**Who needs it and why**
- Fabrication shops that TIG-weld tubes, flanges and housings in small batches. Their automation teams fit the unit into one welding cell.
- They need a bench-mounted welding positioner: a horizontal headstock that grips the work and turns it under a fixed torch, with a powered fixture carriage in front.

**Work**
- Gripped on outside diameters of 25 to 140 mm.
- Up to 350 mm across, with 150 mm free between work and carriage for tooling.
- Up to 25 kg, centre of gravity 100 mm ahead of the gripping device's face. The heaviest work is gripped at 120 mm diameter or more.

**Performance**
- Endless rotation at 0.1 to 20 rpm; 25 N·m continuous, 40 N·m peak.
- Angle and grip hold if power fails; grip holds if air fails.
- Purge gas reaches the work's bore while it turns.
- Weld return: 200 A continuous, 350 A in short welds, with none through the bearings.
- Headstock shifts 400 mm along its axis, set by hand for each job and locked without tools.
- Carriage: 500 mm travel, 100 mm/s, 400 N, finger gaps to ISO 13854.

**Site**
- At most 2400 x 850 x 700 mm in any position, lying on the cell's own frame; at most 260 kg.
- Weld spatter, grinding dust, arc-ignition noise.
- Supplies: 48 V DC (300 W in all, including a 24 V line), air at 6.2 bar, argon in 6 mm tube, welding lead with a size 35-50 plug.

**Business**
- 10 units a year.
- A premium machine: reliability and easy repair come before price.
- Made by a small machining and sheet-metal shop. Its deburring tumbler takes parts up to 300 mm, and the volume pays for no dies or moulds.

# The design

**1. What the loads ask**

The payload is 25 x 9.81 = 245 N, 100 mm ahead of the grip. The spindle must pass 25 N·m, carry up to 350 A, let gas through and transmit a clamping force, all while turning. These four paths through one shaft shape the head more than the weight does.

**2. Axis height, and the motor below it**

Work of 175 mm radius plus 150 mm for tooling puts the axis at least 325 mm above the carriage. I set it 432 mm above the bench's underside. The fixture plate's top is at 80 mm, so 352 mm remain.

The motor needs its own axis, since drawbar and gas occupy the spindle's rear. With 252 mm between centres, a motor above would reach 432 + 252 + 30 = 714 mm, over the 700 mm limit, while the room below the axis is free anyway. It goes below, and the head ends at 607 mm.

**3. A head that slides by hand**

Two size 20 profile rails, 880 mm long and 280 mm apart, carry the head on four carriages. Round shafts held only at their ends lose: a 25 mm pair over 800 mm would sag by more than 1 mm under head and work, taken as simply supported.

The payload hangs 311 mm ahead of the front carriages. That is 76 N·m, or about 330 N of lift on the rear pair 233 mm behind. Profile carriages hold in both directions and are rated at 17.8 kN.

Travel between the end blocks is 155 + 287 = 442 mm. A lever presses a bronze pad on the far rail. About 3 N·m by hand gives some 2 kN, and two faces at a friction of 0.15 hold about 600 N.

**4. Aluminium frame, thin steel skin**

Base, two bearing walls and top plate are 20 mm 6061. In steel they would add about 43 kg and take the 225 kg machine past its limit. Dowels place the walls on the base: one slides in a hole, the other in a slot, so their spacing need not be exact. The 2 mm steel hood carries covers, sockets, torque bar and regulator, but no spindle load.

**5. Turning at 0.1 to 20 rpm**

A 100 W servo (0.32 N·m, 3000 rpm) drives a 50:1 gearhead and a 24:72 toothed belt, 150:1 in all.
- Speed: 3000 / 150 = 20 rpm. At 0.1 rpm the motor still makes 15 rpm.
- Torque: the amplifier's 3 A peak gives an estimated 43 N·m at the spindle. Its continuous 2 A gives 43 x 2/3 = 29 N·m.
- Belt: 40 N·m on a 57.3 mm radius is 700 N. Each strand is set to 380 N, so the gearhead shaft sees about 760 N at rest; it is ordered for 1500 N.
- Brake: 0.32 x 150 = 48 N·m without power.

A gear stage would need lubricant and a tight case beside the current ring. The belt runs dry.

**6. Spindle and bearings**

The hollow spindle has a 38 mm bore for the 25 mm drawbar and the gas around it. It runs in taper roller bearings 32012 and 32011, back to back, with load centres about 250 mm apart. Payload, chuck and belt put about 1.3 kN on the front one, far below its dynamic rating of some 80 kN; the shaft sets the bearing size. Two nuts at the rear set the preload, so the rear cone slides on its journal.

**7. Keeping weld current out of the bearings**

A return clamp on the work would wind up its lead. A brush alone would leave the bearings as a parallel path. So the spindle is insulated from the frame: phenolic bushes around both bearing seats, sleeves on their screws, and a phenolic adapter at the rotary union.

Current leaves through a bronze ring and two copper shoes, each pressed on with 69 N, then two 35 mm² braids. At 350 A the braids carry 350 / 70 = 5 A/mm².

The bushes cost some alignment. Diametral play of 0.03 + 0.08 mm at each end allows about 1.6 minutes of tilt at nominal sizes, perhaps 3 with tolerances. Taper roller bearings commonly take 2 to 4, so how the seats are aligned before their screws are tightened has to be worked out.

**8. Grip that outlives the air**

A hand chuck is slow and depends on the operator. A bought 160 mm wedge-hook chuck is closed by a 50 mm air cylinder that turns with the spindle. Its pull is (50² - 20²) x π/4 x 0.6 = 990 N. A 25 mm stroke moves each jaw 5 mm, and I estimate 2.9 kN of total grip. The pull closes through hub, disc, carrier, spindle and back plate, so the bearings carry none of it.

The two-coil valve stays put without power. A pilot-operated check valve on the cylinder traps the closing air. A pressure switch stops spindle and arc below 5 bar.

**9. Air and gas into a turning shaft**

A three-passage rotary union feeds both cylinder ports and the purge line. Gas enters the spindle's bore, passes through a cross hole into the drawbar, then through the hollow draw screw into a nozzle at the chuck's centre. The union's gas pipe floats in a slot of the torque bar, which stops the body turning without loading its bearings.

**10. Fixture carriage**

This is a bought ball screw module with 600 mm stroke and 10 mm lead. 400 N needs 400 x 0.01 / (2π x 0.9) = 0.71 N·m from a 1.2 N·m stepper, at 600 rpm. The 1.2 N·m is holding torque, at standstill; less is left at speed. The end sensors trip with the block 25 mm short of each end wall.

**11. Lines**

Servo and weld leads plug into the near side; the 24 V cable enters a gland on the far side. Slack for the head's travel lies beyond the bench edge. Clips keep the sensor lead off the turning parts.

**Making, at ten a year**
- Bench and slide plates: laser-cut, then drilled and tapped in jigs.
- Frame plates, fixture plate and blocks: milled from sawn stock; the yoke from laminate sheet.
- Spindle, seats, bushes, ring and adapter: turned; the spindle's bearing and ring seats ground.
- Hood, panels and brackets: laser-cut and, where needed, bent. Parts over 300 mm miss the tumbler, so their edges are broken on a machine, or by brush on the hood halves.
- Bought: rails, module, servo, chuck, cylinder, union, valves, bearings, seals, connectors.

**Assembly**
1. Pin and bolt the slide plate. Push the near rail against its pins and set the far rail parallel to it.
2. Close the frame with yoke and rear bearing seat. Slide in the drive and hang the belt.
3. Slide the built-up spindle in from the front, through the belt. Set the preload, then tension the belt.
4. Fit sensor, shoes, springs, valve and board. Set the rail clamp on its rail, lower the head, and screw carriages and clamp to it.
5. Add carrier, far hood, rear panel, disc and cylinder. Plug in the purge loop, then close near hood, front panel and cover.
6. Fit chuck, draw screw, nozzle, union, torque bar and air lines. Test for leaks and insulation.

Service: the shoes draw out behind the access cover after two bridge screws.

**Check against the brief**

The model that follows has none of the changes named from here on; the spindle brake and the stronger cylinder hold up its release.
- Grip 25 to 140 mm: met by moving and reversing the jaws, except from about 61 to 75 mm, which needs other top jaws; a set comes with each machine.
- Work 350 mm across with 150 mm below: met, 177 mm.
- 25 kg at 100 mm: grip estimated sufficient from 100 mm diameter, but at the switch's 5 bar only from 100 x 6/5 = 120 mm, which leaves nothing in hand against a drop until the cylinder is stronger; to be tested.
- Endless turning: met, as union and shoes leave no line to wind up. 20 rpm: met by calculation. 25 N·m: 29 N·m less seal and shoe drag at the spindle, to be tested; missed on work under 58 mm diameter, or 58 x 6/5 = 70 mm at the switch's 5 bar, which slips sooner. 40 N·m peak: 43 N·m less seal and shoe drag at the spindle, to be tested; missed on work under 92 mm diameter, or 110 mm at 5 bar, and while the carriage moves, when the supply allows only 29 N·m: the buyer has yet to say whether the two must coincide, which would take a carriage motor that draws less. Smoothness at 0.1 rpm: to be tested.
- Hold without power or air: angle met while the belt is whole, 48 N·m brake against 40 N·m at most; grip relies on trapped air, leakage to be tested.
- Purge while turning: path provided; to be tested.
- Weld return: the lead is estimated at 225 A continuous and 400 A briefly; heating and bearing insulation to be tested.
- Head travel 400 mm with toolless lock: met, 442 mm.
- Carriage: travel met, 600 mm; finger gap not shown, as stopping eats into the 25 mm left when a sensor trips, so the controller must stop the carriage sooner, within the 100 mm of spare travel; 400 N at 100 mm/s to be checked on the stepper's torque curve, then tested.
- Size: met, about 2110 x 760 x 610 mm including tubes, head fully back.
- Mass: met by estimate, 225 kg.
- Supply: 144 W servo peak + 134 W stepper + 14 W at 24 V + 1 W encoder = 293 W. That is within 300 W only before the drives' own losses, and 7 W won't cover those, so the controller keeps the servo to 2 A while the carriage moves: 96 + 134 + 14 + 1 = 245 W, which leaves 55 W for them; to be tested. Air at 6.2 bar leaves 0.2 bar for losses before the cylinder. Argon and welding lead: met, with a 6 mm push-in fitting and a 35-50 socket.
- Spatter, dust and arc-ignition noise: missed at the carriage's open channel, else to be tested.
- Ten a year without dies or moulds: met. Price: not costed. Easy repair: missed at the belt. Reliability: the life of shoes, seals and union has to be tested.

**Trade-offs, and what must change**
- Thin work slips before the motor stalls. At a friction of 0.3 the jaws pass 25 N·m only from 58 mm diameter; at 25 mm it is about 11 N·m. For 40 N·m there the cylinder must pull 40 / 11 = 3.6 times as hard, about 3.6 kN, even at the switch's 5 bar, and so 3.6 x 6/5 = 4.3 kN at 6 bar; chuck and drawbar have to be checked for that, and the friction measured before the cylinder is ordered. Thin tubes could be crushed, as the switch bars a lower pressure: they need top jaws bored to fit, whose hold has to be tested.
- The brake sits on the motor, so a broken belt frees the spindle. Off-centre work could then swing round and crush a hand: the spindle needs a spring-applied brake of its own that sets when the belt breaks, released by air to spare the 300 W and insulated from the frame as the bearings are; its torque, and what senses the break, are still to be worked out.
- Changing the belt means drawing the spindle out forward. For easy repair a spare belt must hang round the spindle from the start, tied clear of it; its place has to be worked out.
- The carriage's channel is open to spatter and needs cleaning. The module must come with a steel cover strip: how it passes the block and is held at its ends is still to be worked out, and its drag has to be tested.
- The air tee and the coupling hang in their tubes. Both need holders on the head, whose places are still open.

design.py (build123d, millimetres) builds the pieces and their assembly, and ends with product, the parts list, where each made piece names the folder of its shop programs. Its other words: bodies: what moves as one, the first standing still; joins: how the copies of a body hold; joints: a tree, each at 0 in the pose drawn; after: joints that move first; holds_by: the pair that keeps a setting, or hand, or load; stops: copies that meet at the end of a range; loops: pins that close a linkage; couples: gears, screws, belts and cables; followers: pushed along until they touch; springs: their two ends; cables: drawn only; order: each copy with the way it comes from, and how far; show: about six seconds of the product at work; along: threaded on before the wire is fixed; in_place: wound, tied or threaded where it sits; yearly: how many are made in a year; spec: the ratings, loads, sizes and flows of such a product; aside: pushed off its place meanwhile; drives: what moves each axis; tools: tool points with their payload; unit: two parts of one bought reducer or screw; tolerances: datums, sizes and fits that matter, by piece. Part 1 of 4:

FILE: design.py
"""Precision welding positioner: a sliding headstock with a servo spindle and an air-worked chuck, on its bench plate."""
import math
from functools import cache

from build123d import *


UP, DOWN = (Align.CENTER, Align.CENTER, Align.MIN), (Align.CENTER, Align.CENTER, Align.MAX)
CUT = Mode.SUBTRACT
SIDES = (-1, 1)
PITCH = {3: 0.5, 4: 0.7, 5: 0.8, 6: 1, 8: 1.25, 10: 1.5}  # ISO coarse threads
CLEAR = {3: 3.4, 4: 4.5, 5: 5.5, 6: 6.6, 8: 9, 10: 11}  # clearance holes
CBORE = {4: 8, 5: 10, 6: 11, 8: 14, 10: 18}  # counterbores for ISO 4762 heads
CAP_HEAD = {3: (5.5, 2.5), 4: (7, 3), 5: (8.5, 4), 6: (10, 5), 8: (13, 6), 10: (16, 8)}  # head, key
CLINCH = {4: (5.4, 7.9), 5: (6.4, 8.7)}  # hole, body
G8, G4 = (9.73, 0.907), (13.16, 1.337)  # pipe threads G1/8 and G1/4: diameter, pitch
LEAD = 0.5  # lead-in chamfer
PIN, PIN_L, PIN_PRESS, PIN_OUT = 6, 16, 5.98, 4  # ISO 2338 m6 datum pins: the hole that grips them, how far they stand out
PIN_PLAY, PIN_SLOT = 0.02, 2  # a piece drops on two pins with a hole and a slot in line with it: their play, the slot's extra length


def grid(xs, ys):
    return [(x, y) for x in xs for y in ys]


def both(v, middle=0):
    return (middle - v, middle + v)


def polar(r, angle):
    return (r * math.cos(math.radians(angle)), r * math.sin(math.radians(angle)))


def ring_of(circle, count, first=0):
    return [polar(circle / 2, first + 360 * k / count) for k in range(count)]


# Bench and slide. x = 0 is the head's rear face, y = 0 the spindle's plane.
BED_X, BED_Y, BED_T, BED_R = (-1420, 316), (-470, 212), 10, 14
BED_SEAM = (both(4, -547), (-440, -150))  # an open seam across the bench
SLIDE_X, SLIDE_W, SLIDE_T = (-568, 312), 380, 12
SLIDE_Z = BED_T + SLIDE_T
SLIDE_NOTCH = (45, 70, 8)  # room for the stepper: depth, width, corner
SLIDE_SCREWS = grid((-528, -130, 266), both(100))
SLIDE_SPARES = [*grid((105, 205, 280, 302), (0,)), *grid((62,), both(100)), *grid((-524,), both(174))]  # M6, for fixtures
RAIL_W, RAIL_H, RAIL_WAIST, RAIL_Y, RAIL_SEAT = 20, 17.5, 14.6, 140, 9
RAIL_HOLES = [-542 + 60 * k for k in range(15)]
CAR_L, CAR_BLOCK, CAR_W, CAR_H, CAR_GAP = 77.5, 50.5, 44, 30, 4.6
CAR_HOLES = grid(both(18), both(16))
CARS = grid((-275, -42), both(RAIL_Y))
BLOCK, BLOCK_SINK = (25, 44, 45), 11
SLIDE_RANGE = (-155, 287)
BLOCK_Y = 104
# The near rail is the master: it and its carriages are pushed against pins before their screws are tightened
RAIL_FLOAT = 0.3  # the far rail's pins stand back: they only guide it, and it is set parallel to the master within 0.02
RAIL_PINS = [*grid((-555, -270, 15, 275), ((RAIL_W + PIN) / 2 - RAIL_Y,)), *grid((-555, 275), ((RAIL_W + PIN) / 2 + RAIL_Y + RAIL_FLOAT,))]
CAR_PINS = [(x, y - (CAR_W + PIN) / 2) for x, y in CARS if y < 0]
SLIDE_PINS = grid((-450, -20), (60,))  # in the hole, in the slot

# Fixture slide: a bought ball screw module in front of the head
MODULE_X, MODULE_L, MODULE_W, MODULE_H, MODULE_GAP, MODULE_FLOOR = -585, 820, 86, 36, 46, 10
MODULE_AXIS, MODULE_SCREW, MODULE_LEAD, MODULE_ENDS, OVERRUN = 29, 12, 10, (20, 50), 25  # the block stops short of each end by the finger gap of ISO 13854
MODULE_HOLES = grid((-700, -120), both(14))
MODULE_PINS = grid((MODULE_X - 740, MODULE_X - 80), ((MODULE_W + PIN) / 2,))
STEPPER = 56
NUT_X, NUT_L, NUT_TOP, NUT_RANGE = -1050, 100, 52, (-260, 340)
NUT_HOLES = grid(both(30), both(14))
FIXTURE, FIXTURE_HOLES, FIXTURE_SINK = (120, 126, 18), grid(both(40), both(42)), 9
FIXTURE_TAPS = grid(both(14), both(42))  # M8, for tooling
LIMIT_L, LIMIT_OUT, LIMIT_Z, LIMIT_GAP = 22, 10, (4, 32), 2  # a sensor at each end of the travel
VANE_TAB = LIMIT_L / 2 + OVERRUN  # its edge trips a sensor at the end of the travel, and it covers that sensor as far as the end wall
LIMIT_XS = (MODULE_X, MODULE_X + NUT_RANGE[0] - NUT_RANGE[1] - VANE_TAB)
VANE_REACH, VANE_H, VANE_DROP, VANE_SCREWS, VANE_R = MODULE_X - LIMIT_L / 2 - NUT_X - NUT_RANGE[1], 12, 38, both(26), 2  # the steel vane that they see, in a rebate of the plate
VANE_Y = -MODULE_W / 2 - LIMIT_OUT - LIMIT_GAP

# Housing. Heights are from the head's underside.
HEAD_L, HEAD_W, HEAD_H, AXIS_H = 340, 360, 555, 380
HEAD_Z = SLIDE_Z + CAR_H
AXIS_Z = HEAD_Z + AXIS_H
SHEET, BEND_R, FLANGE, RELIEF = 2, 3, 26, 2
SEAM, FOLD_HOLE = 1, 5.5  # the gap between the hood's halves and the M4 holes that take up the bends' scatter
PLATE, PLATE_SINK = 20, 9
FRAME_W, TOP_W = 350, 200
FRONT_X, REAR_X = -HEAD_L + 2 * SHEET, -80  # outer faces of the bearing walls
WALL_XS = (FRONT_X + PLATE / 2, REAR_X - PLATE / 2)
WALL_H = HEAD_H - SHEET - 2 * PLATE
WALL_FOOT, WALL_DOWELS, WALL_TOP = (*both(45), *both(135)), both(90), (0, *both(70))
WINDOW, WINDOW_Z, WINDOW_R = 200, 140, 15
M8_DEEP, DOWEL, DOWEL_L, DOWEL_OUT, DOWEL_PRESS = 18, 8, 30, 12, 7.98  # ISO 2338 m6: pressed into each wall, sliding in a hole and a slot of the base
DOWEL_DEEP, DOWEL_SLOT_DEEP = DOWEL_L - DOWEL_OUT + 2, DOWEL_OUT + 2
BASE_NOTCH = (14, 142, 7)  # clears the hood's flanges: depth, from the middle, corner
BLOCKS = [(SLIDE_RANGE[0] - HEAD_L - BLOCK[0] / 2, 0), *grid((SLIDE_RANGE[1] + BLOCK[0] / 2,), both(BLOCK_Y))]
EDGE_Y = HEAD_W / 2 - 13
REAR_ROWS, FRONT_ROWS, TOP_Y = (12, 128, 248, 378, 542), (40, 128, 248, 378, 520), 56
REAR_SCREWS = [*grid(both(EDGE_Y), REAR_ROWS), *grid(both(TOP_Y), REAR_ROWS[-1:])]
FRONT_SCREWS = grid(both(EDGE_Y), FRONT_ROWS)
HOOD_XS, HOOD_Y = (-295, -120), 20
REAR_OPENING, FRONT_OPENING = 280, 164  # the front panel draws off over the chuck
COVER, COVER_X, COVER_R, HATCH = (150, 234), -175, 8, (114, 198)
COVER_SCREWS = grid(both(67.5, COVER_X), (AXIS_H, *both(109, AXIS_H)))
NAME_PLATE, NAME_AT, DATA_PLATE, DATA_AT, FOIL, FOIL_R = (76, 40), (-41, 310), (50, 28), (-34, 347), 0.5, 2
DSUB_AT, DSUB_CUT, DSUB_FIX, JACK_POST, JACK_SEAT = (-205, 68), (42.5, 11.6), 47, 7, 8.5  # D-sub shell B, IEC 60807
DSUB_SHELL = (41.3, 10.7)
WELD_AT, WELD_HOLE = (-147, 75), 22.5  # welding socket 35-50
WELD_NIBS, WELD_NOTCHES = (3, 26), (3.5, 26.6)  # key the socket against the plug's twist: width, span
TAG, TAG_T, TAGS = (7, 12), 0.2, ((-200, 94), (-142, 106))  # a label over each socket
GLAND_AT, GLAND_HOLE = (-45, 60), 16.2

# Rail clamp on the far rail
LOCK_X, LOCK_L, LOCK_Y, LOCK_H, LOCK_AXIS = -170, 40, (-29, 42), 28.5, 22
LOCK_GAP = 0.03  # the fixed jaw runs clear of the rail until the lever draws it on
LOCK_SLOT, LOCK_ROOF = (-RAIL_W / 2 - LOCK_GAP, 15.5), 11.5
LOCK_SCREWS, LOCK_DEEP = grid(both(13), both(22)), 12
LEVER_SWING = 105  # the lever is set upright when tight, and clears the bench this far to either side
PAD_Y, PAD_T, PAD_SEAT, LEVER_STUD = (-10, 6), 5, (8.2, 2), 32  # the pad hangs on the stud's tip and bears on both flanks of the rail

# Spindle and bearings
PHASE = 23
BEARING_W, CUP_W = 23, 17.5
FRONT_BEARING, REAR_BEARING = (60, 95, 16, 14.45), (55, 90, 15.2, 13.65)  # 32012, 32011: bore, outside, race angle, roller angle
REAR_JOURNAL = REAR_BEARING[0] - 0.01  # g6: the rear cone slides, so that the nuts set and ease the preload
SEAL_D, SEAL_OD, SEAL_W = 80, 100, 10
SEAT_D, SEAT_T, SEAT_BORE, SEAT_L = 150, 12, 115, 29
SEAT_SHOULDER, CAGE_ROOM = 4.5, 4  # mounting sizes of 32012 and 32011: the cage stands out behind the outer ring
SEAT_HOLES, SEAT_HOLE = ring_of(133, 6), 8
SEAT_PLAY, BUSH_PLAY = 0.03, 0.08  # of a seat in its bush, and of the bush in its milled wall: these fits keep the two bearings in line and carry their load
# Bushes, screw sleeves and the union's adapter insulate the spindle from the frame, so that no weld current finds a way through the bearings
WALL_BORE, BUSH_FLANGE, SLEEVE_D, SLEEVE_T, SLEEVE_L, WASHER_T = 121, 2, 14, 1.5, 8, 1.6
SPAN = REAR_X - FRONT_X
BORE_D, COLLAR_L, JOURNAL_L, PULLEY_SEAT, PULLEY_RELIEF, RING_SEAT, RING_RELIEF = 38, 24, 38, 58, (56.5, 2), 56, (54, 3)
NOSE_D, NOSE_L, NOSE_CIRCLE, NOSE_DEEP, NOSE_PIN_DEEP = 50, 10, 65, 14, 10  # flanged nose: a pilot, six M6 and a pin
NOSE_HOLES, NOSE_PIN = ring_of(NOSE_CIRCLE, 6, 30), (NOSE_CIRCLE / 2, 0)
NOSE_PIN_HOLE = 6.1  # the pilot centres the back plate and the screws drive it; the pin only clocks it
NOSE_RING, NOSE_GROOVE_D, NOSE_GROOVE = (46, 2), 46.8, (-COLLAR_L - 6.7, -COLLAR_L - 4)  # O-ring for the purge gas, squeezed 20%
SPACER_L, NUT_W, NUT_PITCH, NUT_RELIEF = 16, 11, 2, (52, 4)  # KM 11 lock nuts, M55 x 2
TAIL_D, TAIL_PITCH, TAIL_RELIEF, TAIL_L, PILOT_D, PILOT_L = 50, 1.5, (47.5, 3), 15, 46, 15
NOSE_TIP = -COLLAR_L - NOSE_L
NUT_FROM, NUT_TO = SPAN + SPACER_L - 2, SPAN + SPACER_L + 2 * NUT_W
TAIL_FROM = NUT_TO + TAIL_RELIEF[1]
TAIL_END = TAIL_FROM + TAIL_L + PILOT_L
KEY, KEY_DEEP, KEY_Z, KEY_RISE = (10, 8, 40), 5, 62, 3.3  # DIN 6885

# Drive
BELT_PITCH, BELT_W, BELT_TEETH, BELT_BACK, BELT_LAND = 5, 25, 150, 1.17, 0.57  # HTD 5M
BELT_TOOTH = ((0.58, 1.9), (1.4, 1.0), (1.6, 0))
SMALL_TEETH, LARGE_TEETH, GEAR_RATIO = 24, 72, 50
SMALL_R, LARGE_R = (n * BELT_PITCH / (2 * math.pi) for n in (SMALL_TEETH, LARGE_TEETH))
CENTRES = 252.1
BELT_LEAN = math.asin((SMALL_R - LARGE_R) / CENTRES)
PULLEY_X, PULLEY_W, PULLEY_RIM, PULLEY_FIT = FRONT_X + JOURNAL_L, 30, 1.5, 0.08
LARGE_HUB, SMALL_HUB = (80, 14), (32, 10)
MOTOR_Z = AXIS_Z - CENTRES
MOTOR_SQ, MOTOR_PILOT, MOTOR_HOLES = 60, 50, ring_of(70, 4, 45)
GEAR_X, GEAR_L, SERVO_L, SERVO_SHAFT, BRAKE_L, ENCODER_L = -248, 83, 60, 14, 35, 25
SHAFT_D, SHAFT_JOURNAL, SHAFT_L, SHAFT_KEY, SHAFT_KEY_Z = 16, 20, 45, (5, 5, 25), -20  # the gearhead's own bearings carry the belt's pull
BRACKET_T, BRACKET_R, BRACKET_W, BRACKET_H, BRACKET_FOOT, BRACKET_CORNER, BRACKET_FORK = 8, 10, 120, 150, 98, 8, (66, 82, 5)
MOUNT_T, MOUNT_H, MOUNT_HOLE, MOUNT_SLOTS, TENSION = 6, 88, 6, grid(both(47), both(28)), 8  # the slots lie beside the belt, where a key reaches them
BRACKET_AXIS = MOTOR_Z - HEAD_Z - PLATE
BRACKET_HOLES = grid((48, 80), both(45))

# Weld return and home sensor
RING_D, RING_W, RING_HUB, RING_L, RING_SHRINK = 100, 62, 80, 72, 0.08  # shrunk on at 200 C: about 40 MPa over the whole bore
RING_X = COVER_X - RING_W / 2
FLAG_T, FLAG_W, FLAG_D, FLAG_BORE, FLAG_HOLES, FLAG_DEEP = 6, 20, 86, 56, ring_of(70, 3, 60), 12
# Both shoes lie behind the access cover and draw out once the bridge is off. They run in graphite grease, and their pockets begin 3 from the ring.
SHOE_XS, SHOE_BACK, SHOE_W, SHOE_T, SHOE_EDGE, SHOE_DEEP, SHOE_LIFT = both(16), 92, 32, 24, 4, 18, 3
YOKE_X, YOKE_IN, YOKE_T, YOKE_DROP, YOKE_R, POCKET_PLAY, POCKET_R = (-38, 58), 53, 30, 45, 8, 0.2, 4.5
YOKE_TOP = WALL_H + PLATE - AXIS_H
YOKE_SCREWS = both(30, sum(YOKE_X) / 2)
BRIDGE, BRIDGE_SCREWS, BRIDGE_SINK, PILLAR_D, PILLAR_L = (60, 76, 10), grid((0,), both(30)), 5, 12, 50
LUG_T, LUG_L, CONICAL = 2.4, 31, {8: (8.4, 18, 2), 10: (10.5, 23, 2.5)}  # DIN 6796 washers, pressed flat
SPRING_OD, SPRING_WIRE, SPRING_FREE = 17, 1.6, 68  # 69 N on a new shoe, 58 N after 4 mm of wear
SPRING_FROM = LUG_T + CONICAL[8][2]
SPRING_L = YOKE_IN + YOKE_T + PILLAR_L + BRIDGE_SINK - SHOE_BACK - SPRING_FROM
SENSOR_X, SENSOR_THREAD, SENSOR_L, SENSOR_GAP = RING_L - RING_W / 2 + FLAG_T / 2, (12, 1), 55, 1.5
CLIP_W, CLIP_T, CLIP_REACH, CLIP_HIGH, CLIP_BORE = 10, 2, 9.5, 3.2, 4

# Rear end: carrier, disc, hub, cylinder, union
DISC_X, DISC_D, DISC_T, DISC_EDGE, DISC_BORE, DISC_LEAD = 2, 298, 12, 1.5, 60, 1
DISC_CIRCLE, DISC_HOLE, GAS_ANGLE = 250, 18, 15
PORT_ANGLE = 60  # the carrier's gas port lies aside, so that the tube to it is a loop that can be plugged in
DISC_HOLES = ring_of(DISC_CIRCLE, 4, 45)
SHIELD_D, SHIELD_BORE, SHIELD_HOLES, SHIELD_PORT, SHIELD_DEEP = 274, 156, ring_of(200, 4), 14, 7.5  # keeps fingers out of the disc's holes
HUB_X, HUB_D, HUB_T, HUB_SINK, HUB_HOLES = DISC_X + DISC_T, 140, 16, 8.6, ring_of(114, 3, -30)
CARRIER_L, CARRIER_T, CARRIER_BOSS, CARRIER_PILOT = 42, 14, 70, 11
CARRIER_SEAT = FRONT_X + TAIL_END - DISC_X
CARRIER_BACK, CARRIER_LOCKS = 9.5, (0, 120)  # brass-tipped screws lock it on the pilot at any angle; it drives only the union
TAIL_RING, TAIL_GROOVE_D, TAIL_GROOVE = (PILOT_D, 2), 49.2, (CARRIER_SEAT - 4.7, CARRIER_SEAT - 2)  # seals the purge gas on the spindle's pilot, squeezed 20%
O_RING, O_GROOVE_D, O_GROOVE = (40, 2.5), 44, (5, 8.3)  # seals the purge gas on the cylinder's collar, squeezed 20%
CYL_X, CYL_BORE, CYL_STROKE, CYL_L, CYL_SQ, CYL_CAP = HUB_X + HUB_T, 50, 50, 156, 65, 30  # ISO 15552, 50 x 50
CYL_HOLES, CYL_COLLAR, CYL_NOSE, COLLAR_BORE = grid(both(23.25), both(23.25)), 40, 26.8, 40.1
ROD_D, ROD_OUT, ROD_THREAD, ROD_NUT = 20, 37, (16, 1.5, 32), 8
ADAPTER_X, ADAPTER_D, ADAPTER_T, ADAPTER_NECK, ADAPTER_L, ADAPTER_RECESS = CYL_X + CYL_L, 84, 10, 48, 66, 5
ROTOR_X, ROTOR_THREAD, ROTOR_AF, ROTOR_L, ROTOR_PORT, ROTOR_D = ADAPTER_X + ADAPTER_L, (20, 1.5, 14), 32, 36, 16, 20
ADAPTER_DEEP = 18
UNION_X, UNION_L, UNION_AF, UNION_PORTS = 290, 94, 45, (18, 48, 76)
UNION_SEALS, UNION_BEARINGS = (11, 33, 62, 82), (1, 86)
PIPE_X, PIPE_D, PIPE_BORE, PIPE_ENDS, PIPE_RELIEF = UNION_X + UNION_PORTS[1], 12, 5, (7, 12), (8.2, 2)
PIPE_FLOAT, GAS_SOCKET = 2, 10  # the gas fitting seats on the pipe's end and leaves the bar free on both sides
PIPE_L = HEAD_W / 2 - UNION_AF / 2 - PIPE_FLOAT

# Chuck and drawbar
BACK_X, BACK_D, BACK_BOSS, BACK_L, BACK_T, BACK_SPIGOT, BACK_SINK = FRONT_X - COLLAR_L, 160, 90, 26, 20, (140, 4), 12
CHUCK_X, CHUCK_L, CHUCK_HOLES, CHUCK_SINK = BACK_X - BACK_L, 100, ring_of(104.8, 3, 60), 11  # DIN 6353 mount: recess 140, M10 on 104.8
FACE_HOLES, FACE_DEEP = ring_of(130, 6, 30), 16  # M8, for stops and fixtures
# 990 N of pull gives 2.9 kN of grip. At 0.3 the toothed jaws hold 25 N m from diameter 58 up, and 25 kg at 100 mm from diameter 100 up.
DRAW_STROKE, JAW_TRAVEL, WEDGE_D, WEDGE_Z, WEDGE_FLOOR, WEDGE_ROOM = 25, 5, 70, (7, 50), 23, 26
HOOK_R, HOOK_T, HOOK_W, HOOK_Z, NECK_W, NECK_R = 20, 7, 20, (30, 60), 10, 42
JAW_ANGLES, JAW_W, JAW_FACE, MASTER_R, GUIDE_Z, GUIDE_W = (0, 120, 240), 26, CHUCK_L - 0.5, (18, 74), (78, 88), 36
SERRATION, T_NECK, T_BASE, T_NUT_L, TENON_H = (1.5, 1), (12, 92), (19, 83), 36, 3  # serration 1.5 x 60 degrees; T-slot: width, floor
JAW_AT, JAW_L, JAW_NOSE, JAW_HOLES, JAW_SEAT, JAW_LEAD = 42, 60, (6, 10), both(10), 11, 3
JAW_STEPS = ((-18, 44), (0, 32), (30, 20))
DRAW_D, DRAW_BORE, DRAW_X, DRAW_DEEP, DRAW_HOLE, DRAW_LEAD = 25, 8, CHUCK_X - WEDGE_Z[0], (18, 27), (6, 50), 1.5
DRAW_L = CYL_X - ROD_OUT - ROD_NUT - DRAW_X
# The purge gas enters the drawbar by its cross hole and goes on through draw screw and nozzle. A plug to suit the work's bore sits on the nozzle.
DRAW_RING, DRAW_PLAY, DRAW_GROOVE_D, DRAW_GROOVE = (25, 2.5), 0.3, 29, (19, 22.3)  # O-ring in the back plate, squeezed 20%
GAS_BORE, SCREW_L, SCREW_RELIEF, SCREW_HEAD = 4, 30, (7.7, 3), (16, 10)
SCREW_FLATS, SCREW_FLANGE = 13, 2  # a hexagon on a flange: a deep socket reaches it through the nozzle's hole
SPIGOT_D, SPIGOT_BORE, SPIGOT_END, SPIGOT_RING, SPIGOT_GROOVE_D, SPIGOT_GROOVE = 9.8, 5, 43, (7.5, 1.5), 7.6, (38, 40)  # slides in the nozzle with the stroke
NOZZLE_Z, NOZZLE_THREAD, NOZZLE_RELIEF, NOZZLE_FLANGE = 95, (22, 1.5, 14), (19.5, 3), (28, 3)
NOZZLE_SLEEVE, NOZZLE_BORE, NOZZLE_STEM, NOZZLE_PINS, NOZZLE_PIN = (16, 36), (10, 1), (10, 30), ring_of(18, 2), (3, 3)
PLUG_DS, PLUG_L = (23, 16), 25

# Torque bar, regulator, valve, board
BAR_X, BAR_H, BAR_T, BAR_R, BAR_SINK = (-88, 352), 20, 8, 4, 4.5
BAR_PIPE, BAR_SLOT, PIPE_NECK = 10.5, 4, (10, PIPE_FLOAT + BAR_T)  # the pipe's neck floats in a slot, so that the bar takes only the union's torque
BAR_SCREWS = (-79, -29)
BAR_Y = -HEAD_W / 2 - BAR_T
REG_X, REG_OUT, REG_PORT, REG_W, REG_THREAD = 290, 36, 25, 68, 42
REG_Y, REG_Z = BAR_Y - REG_OUT, AXIS_Z + BAR_H / 2
HANGER_T, HANGER_R, HANGER_W, HANGER_DROP, HANGER_RING, HANGER_HOLE, HANGER_STRAIGHT = 3, 3, 72, 28, 27, 42.5, 10
HANGER_SCREWS, HANGER_ROW = both(24), 15
VALVE_AT, VALVE, VALVE_PORTS, VALVE_HOLES, VALVE_DEEP = (-42.5, -46), (27, 60, 18), both(9.5), grid((-9,), both(8)), 12
VALVE_LEAD, VALVE_LEAD_HOLE, M3_DEEP, ELBOW_REACH = (-70, -101), 10, 9, 57
STUB_L, STUB_AF, SWITCH_OUT, SWITCH_D, SWITCH_L, SWITCH_HOLE = 26, 14, 13, 16, 48, 18  # pressure switch on a tee in the closing line
SWITCH_AT = (VALVE_AT[0] + VALVE[0] / 2 + SWITCH_OUT, VALVE_AT[1] + VALVE_PORTS[1])
BOARD_AT, BOARD, BOARD_T, BOARD_R, BOARD_HOLE, STANDOFF = (-42, 35), (60, 100), 1.6, 2, 3.2, 10
BOARD_HOLES = grid(both(25), both(45))
SOCKETS = {"Supply socket": (7, (0, 42), 0), "Valve socket": (4, (-10, -42), 0), "Sensor socket": (3, (-23, -15), 90),  # JST XH: poles, place, turn
           "Brake socket": (2, (-23, 15), 90), "Pressure socket": (3, (10, -42), 0)}


def shifted(points, by):
    return [(x + by[0], y + by[1]) for x, y in points]


def on_face(points, z):
    return Locations(*[(x, y, z) for x, y in points])


def sink(d, deep):
    """A round hole that goes down from each place."""
    Cylinder(d / 2, deep, align=DOWN, mode=CUT)


def counterbored(m, deep, through):
    sink(CLEAR[m], through)
    sink(CBORE[m], deep)


def tapped(m, deep, pitch=None):
    """A blind thread, drilled three pitches deeper."""
    pitch = pitch or PITCH[m]
    sink(m, deep)
    sink(core(m, pitch), deep + 3 * pitch)


def core(m, pitch):
    return {8: 6.8}.get(m, round(m - pitch, 2))


def pin_slot(d, at, turn=0):
    with BuildSketch() as slot:
        with Locations(at):
            SlotCenterToCenter(PIN_SLOT, d + PIN_PLAY, rotation=turn)
    return slot.sketch


def facing(origin, way):
    return Plane(origin, z_dir=way).location


def radial(r, angle, z):
    """A place on a round face, with z pointing outward and x along the axis."""
    return Plane((*polar(r, angle), z), x_dir=(0, 0, 1), z_dir=(*polar(1, angle), 0)).location


def outline(steps):
    """(diameter, z) corners as (radius, z) points; a third number is that corner's chamfer."""
    points = [Vector(s[0] / 2, s[1]) for s in steps]
    out = []
    for k, s in enumerate(steps):
        near = (points[k - 1], points[(k + 1) % len(points)])
        out += [points[k] + (p - points[k]).normalized() * s[2] for p in near] if len(s) > 2 else [points[k]]
    return [(p.X, p.Y) for p in out]


def groove(d, floor, zs):
    """The corners of a groove in a round face of diameter d."""
    return [(d, zs[0]), (floor, zs[0]), (floor, zs[1]), (d, zs[1])]


def section(steps):
    with BuildSketch(Plane.XZ) as half:
        Polygon(*outline(steps), align=None)
    return half.sketch


def rounded(xs, ys, r=0):
    """A rectangle between two x and two y."""
    with BuildSketch() as shape:
        with Locations((sum(xs) / 2, sum(ys) / 2)):
            size = abs(xs[1] - xs[0]), abs(ys[1] - ys[0])
            RectangleRounded(*size, r) if r else Rectangle(*size)
    return shape.sketch


def box(xs, ys, zs, mode=Mode.ADD):
    with Locations((sum(xs) / 2, sum(ys) / 2, sum(zs) / 2)):
        Box(*(abs(b - a) for a, b in (xs, ys, zs)), mode=mode)


def rod(d, z0, z1, mode=Mode.ADD):
    with Locations((0, 0, (z0 + z1) / 2)):
        Cylinder(d / 2, abs(z1 - z0), mode=mode)


def prism(across, corners, z0, z1, turn=0, mode=Mode.ADD):
    with BuildSketch(Plane.XY.offset(z0)) as shape:
        RegularPolygon(across / 2, corners, major_radius=False, rotation=turn)
    extrude(shape.sketch, amount=z1 - z0, mode=mode)


# Bench and slide

BED_TAPS = {8: SLIDE_SCREWS, 6: shifted(MODULE_HOLES, (MODULE_X, 0))}
SLIDE_TAPS = {5: grid(RAIL_HOLES, both(RAIL_Y)), 6: SLIDE_SPARES, 10: BLOCKS}


def bench_outline():
    with BuildSketch() as shape:
        add(rounded(BED_X, BED_Y, BED_R))
        add(rounded(*BED_SEAM, 2), mode=CUT)
    return shape.sketch


def make_bench_plate():
    with BuildPart() as plate:
        extrude(bench_outline(), amount=BED_T)
        with on_face(SLIDE_PINS + MODULE_PINS, BED_T):
            sink(PIN_PRESS, BED_T)
        for m, places in BED_TAPS.items():
            with on_face(places, BED_T):
                sink(m, BED_T)
    return plate.part


def slide_outline():
    with BuildSketch() as shape:
        add(rounded(SLIDE_X, both(SLIDE_W / 2), 2))
        add(rounded(both(SLIDE_NOTCH[0], SLIDE_X[0]), both(SLIDE_NOTCH[1] / 2), SLIDE_NOTCH[2]), mode=CUT)
    return shape.sketch


def make_slide_plate():
    with BuildPart() as plate:
        extrude(slide_outline(), amount=SLIDE_T)
        for d, places in ((CLEAR[8], SLIDE_SCREWS), (PIN + PIN_PLAY, SLIDE_PINS[:1]), (PIN_PRESS, RAIL_PINS)):
            with on_face(places, SLIDE_T):
                sink(d, SLIDE_T)
        extrude(pin_slot(PIN, SLIDE_PINS[1]), amount=SLIDE_T, mode=CUT)
        for m, places in SLIDE_TAPS.items():
            with on_face(places, SLIDE_T):
                sink(m, SLIDE_T)
    return plate.part


def make_end_block():
    with BuildPart() as block:
        Box(*BLOCK, align=UP)
        with Locations((0, 0, BLOCK[2])):
            counterbored(10, BLOCK_SINK, BLOCK[2])
    return block.part


def rail_section(play):
    w, n, h = RAIL_W / 2 + play, RAIL_WAIST / 2 + play, RAIL_H
    half = [(w, 0), (w, h * 0.45), (n, h * 0.58), (n, h * 0.68), (w, h * 0.8), (w, h * 0.95 + play), (w - h * 0.05, h + play)]
    with BuildSketch(Plane.YZ) as shape:
        Polygon(*half, *[(-y, z) for y, z in half[::-1]], align=None)
    return shape.sketch


def make_rail():
    with BuildPart() as rail:
        extrude(Pos(SLIDE_X[0]) * rail_section(0), amount=SLIDE_X[1] - SLIDE_X[0])
        with on_face(grid(RAIL_HOLES, (0,)), RAIL_H):
            sink(6, RAIL_H)
            sink(9.5, RAIL_H - RAIL_SEAT)
    return rail.part


def make_carriage():
    with BuildPart() as carriage:
        box(both(CAR_BLOCK / 2), both(CAR_W / 2), (CAR_GAP, CAR_H))
        box(both(CAR_L / 2), both(CAR_W / 2 - 0.7), (CAR_GAP, CAR_H - 1.3))  # end caps with wipers
        with Locations(facing((CAR_L / 2, 0, 23.5), (1, 0, 0))):  # grease nipple
            Cylinder(3.5, 4, align=UP)
            with Locations((0, 0, 6)):
                Sphere(3)
        extrude(rail_section(0.1), amount=CAR_L, both=True, mode=CUT)
        with on_face(CAR_HOLES, CAR_H):
            sink(5, 6)
    return carriage.part


def make_module_rail():
    with BuildPart() as rail:
        box((-MODULE_L, 0), both(MODULE_W / 2), (0, MODULE_H))
        chamfer(rail.edges().filter_by(Axis.X).group_by(Axis.Z)[-1], 2)
        inside = (MODULE_ENDS[0] - MODULE_L, -MODULE_ENDS[1])
        box(inside, both(MODULE_GAP / 2), (MODULE_FLOOR, MODULE_H), CUT)
        box(inside, both(MODULE_GAP / 2 + 3), (20, 26), CUT)  # ball tracks
        for side in SIDES:
            for zs in ((7, 13), (24, 26)):  # sensor grooves
                box((-MODULE_L, -25), (side * (MODULE_W / 2 - 3), side * MODULE_W / 2), zs, CUT)
        box((-8, 0), both(STEPPER / 2), both(STEPPER / 2, MODULE_AXIS))  # motor flange
        with Locations(facing((-MODULE_L + 4, 0, MODULE_AXIS), (1, 0, 0))):
            Cylinder(4.05, MODULE_L, align=UP, mode=CUT)
        box((-38, -10), both(11), (MODULE_AXIS - 11, MODULE_H), CUT)  # coupling pocket
        with on_face(MODULE_HOLES, MODULE_FLOOR):
            counterbored(6, 6.5, MODULE_FLOOR)
        with on_face(grid(range(-710, 0, 200), both(32)), MODULE_H):
            sink(5, 6)
    return rail.part


def make_module_screw():
    with BuildPart() as screw:
        rod(8, 6 - MODULE_L, -24)
        rod(MODULE_SCREW, MODULE_ENDS[0] - MODULE_L + 0.1, -MODULE_ENDS[1] - 0.1)
    return screw.part


def make_module_block():
    with BuildPart() as block:
        box(both(NUT_L / 2), both(MODULE_GAP / 2 - 0.1), (MODULE_FLOOR + 1, NUT_TOP))
        box(both(NUT_L / 2), both(MODULE_GAP / 2 + 2.9), (20.05, 25.95))
        with Locations(facing((0, 0, MODULE_AXIS), (1, 0, 0))):
            Cylinder(MODULE_SCREW / 2 + 0.1, NUT_L, mode=CUT)
        with on_face(NUT_HOLES, NUT_TOP):
            sink(8, 14)
    return block.part


def make_stepper_stator():
    with BuildPart() as motor:
        Box(STEPPER, STEPPER, STEPPER, align=UP)
        chamfer(motor.edges().filter_by(Axis.Z), 4)
        rod(8.1, 0, STEPPER - 4, CUT)
        rod(31, 10, STEPPER - 10, CUT)
    return motor.part


def make_stepper_rotor():
    with BuildPart() as rotor:
        rod(8, -24, STEPPER - 5)
        rod(30, 10.1, STEPPER - 10.1)
        rod(19, -36, -12)  # jaw coupling
        rod(8, -36, -24, CUT)
    return rotor.part


def make_limit_sensor():
    with BuildPart() as sensor:
        box((-LIMIT_L, 0), (-LIMIT_OUT, 0), LIMIT_Z)
        fillet(sensor.edges().filter_by(Axis.X).group_by(Axis.Y)[0], 4)
    return sensor.part


VANE_TAPS = [facing((x, VANE_Y, VANE_H / 2), (0, -1, 0)) for x in VANE_SCREWS]


def make_fixture_plate():
    with BuildPart() as plate:
        Box(*FIXTURE, align=UP)
        with on_face(NUT_HOLES, FIXTURE[2]):
            counterbored(8, FIXTURE_SINK, FIXTURE[2])
        with on_face(FIXTURE_HOLES, FIXTURE[2]):
            counterbored(10, FIXTURE_SINK, FIXTURE[2])
        with on_face(FIXTURE_TAPS, FIXTURE[2]):
            sink(8, FIXTURE[2])
        box(both(FIXTURE[0]), (-FIXTURE[1], VANE_Y), (0, VANE_H), CUT)
        with Locations(*VANE_TAPS):
            tapped(4, M4_DEEP)
    return plate.part


def make_limit_vane():
    with BuildPart() as vane:
        with BuildSketch() as shape:
            add(rounded((VANE_SCREWS[0] - VANE_H / 2, VANE_REACH), (0, VANE_H - LEAD)))
            add(rounded((VANE_REACH - VANE_TAB, VANE_REACH), (-VANE_DROP, 0)))
            fillet(shape.vertices(), VANE_R)
            with Locations(*grid(VANE_SCREWS, (VANE_H / 2,))):
                Circle(CLEAR[4] / 2, mode=CUT)
        extrude(amount=SHEET)
    return vane.part


# Housing

CAR_SCREWS = [p for at in CARS for p in shifted(CAR_HOLES, at)]
BASE_LOCK = shifted(LOCK_SCREWS, (LOCK_X, RAIL_Y))
BASE_MOTOR = shifted(BRACKET_HOLES, (GEAR_X, 0))
BASE_BOARD, BASE_VALVE = shifted(BOARD_HOLES, BOARD_AT), shifted(VALVE_HOLES, VALVE_AT)
BASE_WALLS, BASE_DOWELS = grid(WALL_XS, WALL_FOOT), grid(WALL_XS, WALL_DOWELS)
DOWEL_HOLES, DOWEL_SLOTS = (grid(WALL_XS, (y,)) for y in WALL_DOWELS)
TOP_WALLS, TOP_YOKE, TOP_HOOD = grid(WALL_XS, WALL_TOP), shifted(grid(YOKE_SCREWS, (0,)), (COVER_X, -YOKE_IN - YOKE_T / 2)), grid(HOOD_XS, both(HOOD_Y))
M4_DEEP = 10
HOOD_X = (SHEET - HEAD_L, -SHEET)


def base_outline():
    deep, start, r = BASE_NOTCH
    with BuildSketch() as shape:
        add(rounded(HOOD_X, both(FRAME_W / 2)))  # it backs both panels where they meet the end blocks
        for x, side in grid((FRONT_X - deep, 0), SIDES):
            add(rounded(both(deep, x), (side * start, side * FRAME_W), r), mode=CUT)
    return shape.sketch


def make_base_plate():
    with BuildPart() as plate:
        extrude(base_outline(), amount=PLATE)
        for m, places in ((4, BASE_VALVE), (5, CAR_SCREWS), (6, BASE_LOCK)):
            with on_face(places, PLATE):
                counterbored(m, PLATE_SINK, PLATE)
        for d, places in ((8, BASE_MOTOR), (DOWEL + PIN_PLAY, DOWEL_HOLES), (PIN_PRESS, CAR_PINS), (VALVE_LEAD_HOLE, [VALVE_LEAD]), (SWITCH_HOLE, [SWITCH_AT])):
            with on_face(places, PLATE):
                sink(d, PLATE)
        for at in DOWEL_SLOTS:
            extrude(Pos(0, 0, PLATE) * pin_slot(DOWEL, at, 90), amount=-DOWEL_SLOT_DEEP, mode=CUT)
        with on_face(BASE_BOARD, PLATE):
            tapped(3, M3_DEEP)
        with Locations(*[facing((x, y, 0), (0, 0, -1)) for x, y in BASE_WALLS]):
            counterbored(8, PLATE_SINK, PLATE)
    return plate.part


WALL_AXIS = (0, AXIS_H - PLATE)
WALL_SEAT = shifted([(y, x) for x, y in SEAT_HOLES], WALL_AXIS)
WALL_PANEL = shifted(FRONT_SCREWS, (0, -PLATE))


def wall_outline():
    with BuildSketch() as shape:
        add(rounded(both(FRAME_W / 2), (0, WALL_H)))
        add(rounded(both(WINDOW / 2), both(WINDOW / 2, WINDOW_Z), WINDOW_R), mode=CUT)
    return shape.sketch


def make_bearing_wall():
    with BuildPart() as wall:
        extrude(wall_outline(), amount=PLATE)
        with on_face([WALL_AXIS], PLATE):
            sink(WALL_BORE, PLATE)
        with on_face(WALL_SEAT, PLATE):
            sink(6, PLATE)
        with on_face(WALL_PANEL, PLATE):
            tapped(4, M4_DEEP)
        with Locations(*[facing((x, 0, PLATE / 2), (0, -1, 0)) for x in WALL_FOOT], *[facing((x, WALL_H, PLATE / 2), (0, 1, 0)) for x in WALL_TOP]):
            tapped(8, M8_DEEP)
        with Locations(*[facing((x, 0, PLATE / 2), (0, -1, 0)) for x in WALL_DOWELS]):
            sink(DOWEL_PRESS, DOWEL_DEEP)
    return wall.part


def make_top_plate():
    with BuildPart() as plate:
        extrude(rounded((FRONT_X, REAR_X), both(TOP_W / 2)), amount=PLATE)
        with on_face(TOP_WALLS + TOP_YOKE, PLATE):
            counterbored(8, PLATE_SINK, PLATE)
        with on_face(TOP_HOOD, PLATE):
            tapped(4, M4_DEEP)
    return plate.part


CORNER = BEND_R + SHEET
SIDE_TOP = HEAD_H - CORNER - RELIEF  # where the upright flanges end
LIP_Y = 115  # where the top's flange ends


def side_openings(side):
    """What is cut from the upright face of a hood half, in x and height."""
    with BuildSketch() as cuts:
        if side > 0:
            with Locations(GLAND_AT):
                Circle(GLAND_HOLE / 2)
        else:
            with Locations((COVER_X, AXIS_H)):
                RectangleRounded(*HATCH, COVER_R)
            with Locations(*COVER_SCREWS):
                Circle(CLINCH[4][0] / 2)
            with Locations(*grid(BAR_SCREWS, (AXIS_H,))):
                Circle(CLINCH[5][0] / 2)
            with Locations(WELD_AT):
                Circle(WELD_HOLE / 2)
                Rectangle(*WELD_NOTCHES)
            with Locations(DSUB_AT):
                RectangleRounded(*DSUB_CUT, 2)
                SlotCenterToCenter(DSUB_FIX, CLEAR[3])
    return cuts.sketch


def folded(xs, ys):
    """The section of a sheet that is bent round this rectangle."""
    with BuildSketch() as shape:
        add(rounded(xs, ys, CORNER))
        add(rounded((xs[0] + SHEET, xs[1] - SHEET), (ys[0] + SHEET, ys[1] - SHEET), BEND_R), mode=CUT)
    return shape.sketch


def hood_half(side):
    wall, across, high = side * HEAD_W / 2, both(HEAD_W / 2), (-HEAD_H, HEAD_H)
    with BuildPart() as hood:
        extrude(folded(HOOD_X, across) & rounded(HOOD_X, (wall - side * FLANGE, wall)), amount=SIDE_TOP)
        box((HOOD_X[0] + CORNER + RELIEF, HOOD_X[1] - CORNER - RELIEF), (wall - side * SHEET, wall), (SIDE_TOP, HEAD_H - CORNER))
        roof = folded(across, high) & rounded((side * SEAM / 2, wall), (HEAD_H - CORNER, HEAD_H))
        extrude(Plane.YZ.offset(HOOD_X[0]) * roof, amount=HOOD_X[1] - HOOD_X[0], dir=(1, 0, 0))
        box((HOOD_X[1] - CORNER, 0), (0, side * LIP_Y), (HEAD_H - SHEET, HEAD_H), CUT)
        box((HOOD_X[1] - CORNER - RELIEF, 0), (side * LIP_Y, side * (LIP_Y + RELIEF)), (HEAD_H - SHEET, HEAD_H), CUT)
        lip = folded(HOOD_X, high) & rounded((HOOD_X[1] - CORNER, 0), (HEAD_H - FLANGE, HEAD_H))
        extrude(Plane.XZ.offset(-side * SEAM / 2) * lip, amount=LIP_Y - SEAM / 2, dir=(0, side, 0))
        extrude(Plane.XZ.offset(-wall) * side_openings(side), amount=SHEET, dir=(0, -side, 0), mode=CUT)
        with Locations(*[facing((HOOD_X[1], y, z), (1, 0, 0)) for y, z in REAR_SCREWS if y * side > 0]):
            sink(CLINCH[4][0], SHEET)
        with Locations(*[facing((HOOD_X[0], side * EDGE_Y, z), (-1, 0, 0)) for z in FRONT_ROWS], *[Location((x, side * HOOD_Y, HEAD_H)) for x in HOOD_XS]):
            sink(FOLD_HOLE, SHEET)
    return hood.part


def make_near_hood():
    return hood_half(-1)


def make_far_hood():
    return hood_half(1)


def end_panel(opening, screws, hole):
    with BuildPart() as panel:
        with BuildSketch() as shape:
            Rectangle(HEAD_W, HEAD_H, align=(Align.CENTER, Align.MIN))
            fillet(shape.vertices().group_by(Axis.Y)[-1], CORNER)
            with Locations((0, AXIS_H)):
                Circle(opening / 2, mode=CUT)
            with Locations(*screws):
                Circle(hole / 2, mode=CUT)
        extrude(amount=SHEET)
    return panel.part


def make_rear_panel():
    return end_panel(REAR_OPENING, REAR_SCREWS, FOLD_HOLE)


def make_front_panel():
    return end_panel(FRONT_OPENING, FRONT_SCREWS, CLEAR[4])


def make_access_cover():
    with BuildPart() as cover:
        with BuildSketch():
            RectangleRounded(*COVER, COVER_R)
            with Locations(*shifted(COVER_SCREWS, (-COVER_X, -AXIS_H))):
                Circle(CLEAR[4] / 2, mode=CUT)
        extrude(amount=SHEET)
    return cover.part


def make_name_plate():
    with BuildPart() as plate:
        with BuildSketch():
            RectangleRounded(*NAME_PLATE, FOIL_R)
        extrude(amount=FOIL)
    return plate.part


def make_data_plate():
    with BuildPart() as plate:
        with BuildSketch():
            RectangleRounded(*DATA_PLATE, FOIL_R)
        extrude(amount=FOIL)
    return plate.part


def make_socket_label():
    with BuildPart() as label:
        Box(*TAG, TAG_T, align=UP)
    return label.part


def make_rail_clamp():
    with BuildPart() as block:
        box(both(LOCK_L / 2), LOCK_Y, (-LOCK_H, 0))
        box(both(LOCK_L / 2), LOCK_SLOT, (-LOCK_H, -LOCK_ROOF), CUT)
        with on_face(LOCK_SCREWS, 0):
            tapped(6, LOCK_DEEP)
        with Locations(facing((0, LOCK_Y[1], -LOCK_AXIS), (0, 1, 0))):
            sink(8, LOCK_Y[1])
    return block.part


def make_clamp_pad():
    with BuildPart() as pad:
        extrude(rounded(both(LOCK_L / 2), PAD_Y), amount=PAD_T)
        with Locations((0, 0, PAD_T)):
            sink(*PAD_SEAT)
    return pad.part


def make_clamp_lever():
    with BuildPart() as lever:
        for x, z, w, h in ((0, 18, 11.5, 9), (19, 22, 10, 8), (41, 31, 12, 8), (63, 35, 12.5, 7.5)):
            with BuildSketch(Plane((x, 0, z), x_dir=(0, 1, 0), z_dir=(1, 0, 0))):
                Ellipse(w / 2, h / 2)
        loft()
        revolve(section([(0, -LEVER_STUD), (8, -LEVER_STUD, 0.8), (8, 0), (13, 0), (13, 6), (18.5, 6), (16.5, 26, 1.5), (0, 26)]), Axis.Z)
    return lever.part


# Spindle. z runs toward the rear; z = 0 is the front bearing's shoulder.

RING_Z = RING_X - FRONT_X
RING_RELIEFS = [(z, z + RING_RELIEF[1]) for z in (RING_Z, RING_Z + RING_L)]
SPINDLE = [
    (BORE_D, NOSE_TIP, 1), (NOSE_D - 0.02, NOSE_TIP, 1), *groove(NOSE_D - 0.02, NOSE_GROOVE_D, NOSE_GROOVE), (NOSE_D - 0.02, -COLLAR_L), (SEAL_D, -COLLAR_L, 1.5), (SEAL_D, 0, LEAD),
    (FRONT_BEARING[0] + 0.02, 0), (FRONT_BEARING[0] + 0.02, JOURNAL_L, LEAD), *groove(PULLEY_SEAT, PULLEY_RELIEF[0], (JOURNAL_L, JOURNAL_L + PULLEY_RELIEF[1]))[1:], (PULLEY_SEAT, RING_Z, 0.3),
    *groove(RING_SEAT + RING_SHRINK, RING_RELIEF[0], RING_RELIEFS[0])[1:], *groove(RING_SEAT + RING_SHRINK, RING_RELIEF[0], RING_RELIEFS[1])[:3],
    (REAR_JOURNAL, RING_RELIEFS[1][1]), (REAR_JOURNAL, NUT_FROM - NUT_RELIEF[1]), (NUT_RELIEF[0], NUT_FROM - NUT_RELIEF[1]), (NUT_RELIEF[0], NUT_FROM),
    (REAR_BEARING[0], NUT_FROM), (REAR_BEARING[0], NUT_TO, 1.5), (TAIL_RELIEF[0], NUT_TO), (TAIL_RELIEF[0], TAIL_FROM),
    (TAIL_D, TAIL_FROM), (TAIL_D, TAIL_FROM + TAIL_L, 1), (PILOT_D - 0.02, TAIL_FROM + TAIL_L), (PILOT_D - 0.02, TAIL_END, 1), (BORE_D, TAIL_END, 1)]


def make_spindle():
    with BuildPart() as spindle:
        revolve(section(SPINDLE), Axis.Z)
        with BuildSketch(Plane(radial(PULLEY_SEAT / 2 - KEY_DEEP, 0, KEY_Z))):
            SlotOverall(KEY[2], KEY[0])
        extrude(amount=KEY[1], mode=CUT)
        with Locations(*[facing((x, y, -COLLAR_L), (0, 0, -1)) for x, y in NOSE_HOLES]):
            tapped(6, NOSE_DEEP)
        with Locations(facing((*NOSE_PIN, -COLLAR_L), (0, 0, -1))):
            sink(PIN_PRESS, PIN_L / 2)
    return spindle.part


def seat_steps(bearing):
    """z = 0 is the wall's face. The seal lies outside, the outer ring behind it, then a lip that keeps the grease."""
    shaft, cup, spigot, floor, room = bearing[0], bearing[1] - 0.04, SEAT_BORE - SEAT_PLAY, SEAT_T - SEAL_W, bearing[1] - 2 * SEAT_SHOULDER
    return [(shaft + 1, -SEAT_L), (spigot, -SEAT_L, 1), (spigot, BUSH_FLANGE), (SEAT_D, BUSH_FLANGE, LEAD), (SEAT_D, SEAT_T, 1), (SEAL_OD, SEAT_T, 1), (SEAL_OD, floor),
            (cup, floor, LEAD), (cup, -BEARING_W), (room, -BEARING_W), (room, -BEARING_W - CAGE_ROOM), (shaft + 1, -BEARING_W - CAGE_ROOM)]


FRONT_SEAT, REAR_SEAT = seat_steps(FRONT_BEARING), seat_steps(REAR_BEARING)


def bearing_seat(steps):
    with BuildPart() as seat:
        revolve(section(steps), Axis.Z)
        with on_face(SEAT_HOLES, SEAT_T):
            sink(SEAT_HOLE, SEAT_T)
    return seat.part


def make_front_seat():
    return bearing_seat(FRONT_SEAT)


def make_rear_seat():
    return bearing_seat(REAR_SEAT)


BUSH = [(SEAT_BORE, -PLATE, LEAD), (WALL_BORE - BUSH_PLAY, -PLATE, 1), (WALL_BORE - BUSH_PLAY, 0), (SEAT_D, 0), (SEAT_D, BUSH_FLANGE), (SEAT_BORE, BUSH_FLANGE, LEAD)]


def make_seat_bush():
    with BuildPart() as bush:
        revolve(section(BUSH), Axis.Z)
        with on_face(SEAT_HOLES, BUSH_FLANGE):
            sink(CLEAR[6], BUSH_FLANGE)
    return bush.part

def make_screw_sleeve():
    with BuildPart() as sleeve:
        rod(SLEEVE_D, 0, SLEEVE_T)
        rod(SEAT_HOLE - 0.2, -SLEEVE_L, 0)
        rod(6.2, -SLEEVE_L, SLEEVE_T, CUT)
    return sleeve.part


def cone_apex(bearing):
    """Where the races' cones meet, and from there to the rollers' middle."""
    reach = (bearing[0] + bearing[1]) / 4 / math.sin(math.radians(bearing[3]))
    return 0.47 * BEARING_W - reach * math.cos(math.radians(bearing[3])), reach


def make_bearing_cup(bearing):
    race = lambda z: 2 * (z - cone_apex(bearing)[0]) * math.tan(math.radians(bearing[2])) + 0.08
    with BuildPart() as cup:
        revolve(section([(race(0), 0), (bearing[1], 0, 1.5), (bearing[1], CUP_W), (race(CUP_W), CUP_W)]), Axis.Z)
    return cup.part


def make_bearing_cone(bearing):
    (apex, reach), lean, half = cone_apex(bearing), bearing[3], math.radians(bearing[2] - bearing[3])
    race = lambda z: 2 * (z - apex) * math.tan(math.radians(lean) - half) + 0.2
    low, high, long = 3, 18.6, 15
    with BuildPart() as cone:
        revolve(section([(bearing[0], 0), (race(low) + 2, 0), (race(low) + 2, low), (race(low), low), (race(high), high), (race(high) + 6, high), (race(high) + 6, BEARING_W), (bearing[0], BEARING_W, 1.5)]), Axis.Z)
        with Locations(*[Rot(0, 0, 15 * k) * Pos(0, 0, apex) * Rot(0, lean, 0) * Pos(0, 0, reach) for k in range(24)]):
            Cone((reach - long / 2) * math.tan(half), (reach + long / 2) * math.tan(half), long)
    return cone.part


def make_shaft_seal():
    d, od, w = SEAL_D, SEAL_OD, SEAL_W
    with BuildPart() as seal:
        revolve(section([(od, 0, 0.7), (od, w, 0.7), (od - 5, w), (od - 5, 2.8), (d + 6, 2.8), (d + 7, 8.8), (d + 4.6, 9.5), (d, 7.2), (d + 4, 2.8), (d + 4.4, 0)]), Axis.Z)
    return seal.part


SPACER = [(REAR_BEARING[0] + 0.06, 0, LEAD), (SEAL_D, 0, LEAD), (SEAL_D, SPACER_L, 1.5), (REAR_BEARING[0] + 0.06, SPACER_L, LEAD)]


def make_seal_spacer():
    with BuildPart() as spacer:
        revolve(section(SPACER), Axis.Z)
    return spacer.part


def make_lock_nut():
    with BuildPart() as nut:
        revolve(section([(REAR_BEARING[0], 0), (75, 0), (75, NUT_W, 3), (REAR_BEARING[0], NUT_W)]), Axis.Z)
        with PolarLocations(75 / 2, 4):
            Box(6, 7, NUT_W, align=UP, mode=CUT)
    return nut.part


def make_key(size):
    with BuildPart() as key:
        with BuildSketch():
            SlotOverall(size[2], size[0])
        extrude(amount=size[1])
    return key.part


# Drive

def belt_point(s, h):
    """The point that lies s along the belt from the small pulley, and h outside the pitch line."""
    a, run = BELT_LEAN, CENTRES * math.cos(BELT_LEAN)
    wrap = LARGE_R * (math.pi - 2 * a)
    if s < run:
        return (SMALL_R + h) * math.sin(a) + s * math.cos(a), (SMALL_R + h) * math.cos(a) - s * math.sin(a)
    if s < run + wrap:
        x, y = polar(LARGE_R + h, 90 - math.degrees(a + (s - run) / LARGE_R))
        return CENTRES + x, y
    s -= run + wrap
    if s < run:
        return CENTRES + (LARGE_R + h) * math.sin(a) - s * math.cos(a), -(LARGE_R + h) * math.cos(a) - s * math.sin(a)
    return polar(SMALL_R + h, math.degrees(a - (s - run) / SMALL_R) - 90)


def mesh_angle(tooth, centre):
    x, y = belt_point((tooth + 0.5) * BELT_PITCH, 0)
    return math.degrees(math.atan2(y, x - centre))


def make_belt():
    half = [(u, -BELT_LAND - deep) for u, deep in BELT_TOOTH]
    teeth = [belt_point((k + 0.5) * BELT_PITCH + u, h) for k in range(BELT_TEETH) for u, h in [(-u, h) for u, h in half[::-1]] + half]
    small, large = SMALL_R + BELT_BACK, LARGE_R + BELT_BACK
    (x0, y0), (x1, y1) = (polar(r, 90 - math.degrees(BELT_LEAN)) for r in (small, large))
    with BuildPart() as belt:
        with BuildSketch():
            with BuildLine():
                Line((x0, y0), (CENTRES + x1, y1))
                ThreePointArc((CENTRES + x1, y1), (CENTRES + large, 0), (CENTRES + x1, -y1))
                Line((CENTRES + x1, -y1), (x0, -y0))
                ThreePointArc((x0, -y0), (-small, 0), (x0, y0))
            make_face()
            Polygon(*teeth[::-1], align=None, mode=CUT)
        extrude(amount=BELT_W)
    return belt.part


def pulley(teeth, r, first, hub, bore, key, rise, screw, rims=()):
    tip = r - BELT_LAND - 0.03
    with BuildPart() as wheel:
        with BuildSketch():
            Circle(tip)
            with PolarLocations(tip, teeth, first):
                Polygon((0.3, 1.75), (-1.4, 1.5), (-2.16, 0.7), (-2.16, -0.7), (-1.4, -1.5), (0.3, -1.75), align=None, mode=CUT)
        extrude(amount=PULLEY_W)
        for z in rims:
            rod(2 * r + 4, z, z + PULLEY_RIM)
        rod(hub[0], PULLEY_W, PULLEY_W + hub[1])
        rod(bore, 0, PULLEY_W + hub[1], CUT)
        box((0, bore / 2 + rise), both(key / 2), (0, PULLEY_W + hub[1]), CUT)
        with Locations(radial(hub[0] / 2, 0, PULLEY_W + hub[1] / 2)):
            sink(screw, hub[0] / 2)
    return wheel.part


def make_spindle_pulley():
    return pulley(LARGE_TEETH, LARGE_R, mesh_angle(68, CENTRES) - PHASE, LARGE_HUB, PULLEY_SEAT + PULLEY_FIT, KEY[0], KEY_RISE, 8)


def make_motor_pulley():
    return pulley(SMALL_TEETH, SMALL_R, mesh_angle(144, 0), SMALL_HUB, SHAFT_D + 0.02, SHAFT_KEY[0], 2.3, 5, rims=(0, PULLEY_W - PULLEY_RIM))


def make_gearhead_case():
    with BuildPart() as case:
        for zs in ((0, 12), (GEAR_L - 25, GEAR_L)):
            box(both(MOTOR_SQ / 2), both(MOTOR_SQ / 2), zs)
        fillet(case.edges().filter_by(Axis.Z), 4)
        rod(MOTOR_SQ - 1, 12, GEAR_L - 25)
        rod(MOTOR_PILOT, -3, 0)
        for d, z0, z1 in ((SHAFT_JOURNAL + 0.1, -3, 20), (47, 20, 54), (30, 54, GEAR_L)):
            rod(d, z0, z1, CUT)
        with on_face(MOTOR_HOLES, 12):
            sink(5, 12)
    return case.part


def make_gearhead_output():
    with BuildPart() as shaft:
        revolve(section([(0, -SHAFT_L), (SHAFT_D, -SHAFT_L, LEAD), (SHAFT_D, -4), (SHAFT_JOURNAL, -4), (SHAFT_JOURNAL, 20.1), (46, 20.1), (46, 53.9), (10.2, 53.9), (10.2, 38), (0, 38)]), Axis.Z)
        with BuildSketch(Plane(radial(SHAFT_D / 2 - 3, 0, SHAFT_KEY_Z))):
            SlotOverall(SHAFT_KEY[2], SHAFT_KEY[0])
        extrude(amount=SHAFT_KEY[1], mode=CUT)
    return shaft.part


def make_servo_stator():
    with BuildPart() as stator:
        Box(MOTOR_SQ, MOTOR_SQ, SERVO_L, align=UP)
        chamfer(stator.edges().filter_by(Axis.Z), 6)
        rod(SERVO_SHAFT + 0.1, 0, SERVO_L, CUT)
        rod(31, 12, SERVO_L - 12, CUT)
        box((MOTOR_SQ / 2, MOTOR_SQ / 2 + 14), both(12), (22, 44))  # keyed power plug
    return stator.part


def make_servo_rotor():
    with BuildPart() as rotor:
        rod(SERVO_SHAFT, -22, SERVO_L + BRAKE_L + 12)
        rod(30, 12.1, SERVO_L - 12.1)  # magnets
        rod(26, -26, -6)  # clamp hub of the sun pinion
        rod(10, 39 - GEAR_L, -26)
        rod(44, SERVO_L + 8, SERVO_L + 12)  # brake disc
        rod(36, SERVO_L + BRAKE_L + 8, SERVO_L + BRAKE_L + 10)  # code disc
    return rotor.part


def make_servo_brake():
    with BuildPart() as brake:
        Box(MOTOR_SQ, MOTOR_SQ, BRAKE_L, align=UP)
        chamfer(brake.edges().filter_by(Axis.Z), 6)
        rod(SERVO_SHAFT + 1, 0, BRAKE_L, CUT)
        rod(46, 7.8, 12.2, CUT)
        box((MOTOR_SQ / 2, MOTOR_SQ / 2 + 11), both(8), both(7, BRAKE_L / 2))  # keyed plug
    return brake.part


def make_servo_encoder():
    with BuildPart() as cap:
        Box(MOTOR_SQ - 2, MOTOR_SQ - 2, ENCODER_L, align=UP)
        chamfer(cap.edges().filter_by(Axis.Z), 8)
        rod(48, 0, ENCODER_L - 8, CUT)
        box((MOTOR_SQ / 2 - 1, MOTOR_SQ / 2 + 11), both(10), (8, 22))  # keyed signal plug
    return cap.part


def make_motor_plate():
    with BuildPart() as plate:
        with BuildSketch():
            RectangleRounded(BRACKET_W, MOUNT_H, BRACKET_CORNER)
            Circle(MOTOR_PILOT / 2 + 0.2, mode=CUT)
            with Locations(*MOTOR_HOLES):
                Circle(MOUNT_HOLE / 2, mode=CUT)
            with Locations(*MOUNT_SLOTS):
                SlotCenterToCenter(TENSION, CLEAR[6], rotation=90, mode=CUT)
        extrude(amount=MOUNT_T)
    return plate.part


def bracket_fork():
    """The opening that the gearhead drops into, in y and height."""
    wide, deep, r = BRACKET_FORK
    return rounded(both(wide / 2), both(deep, BRACKET_H), r)
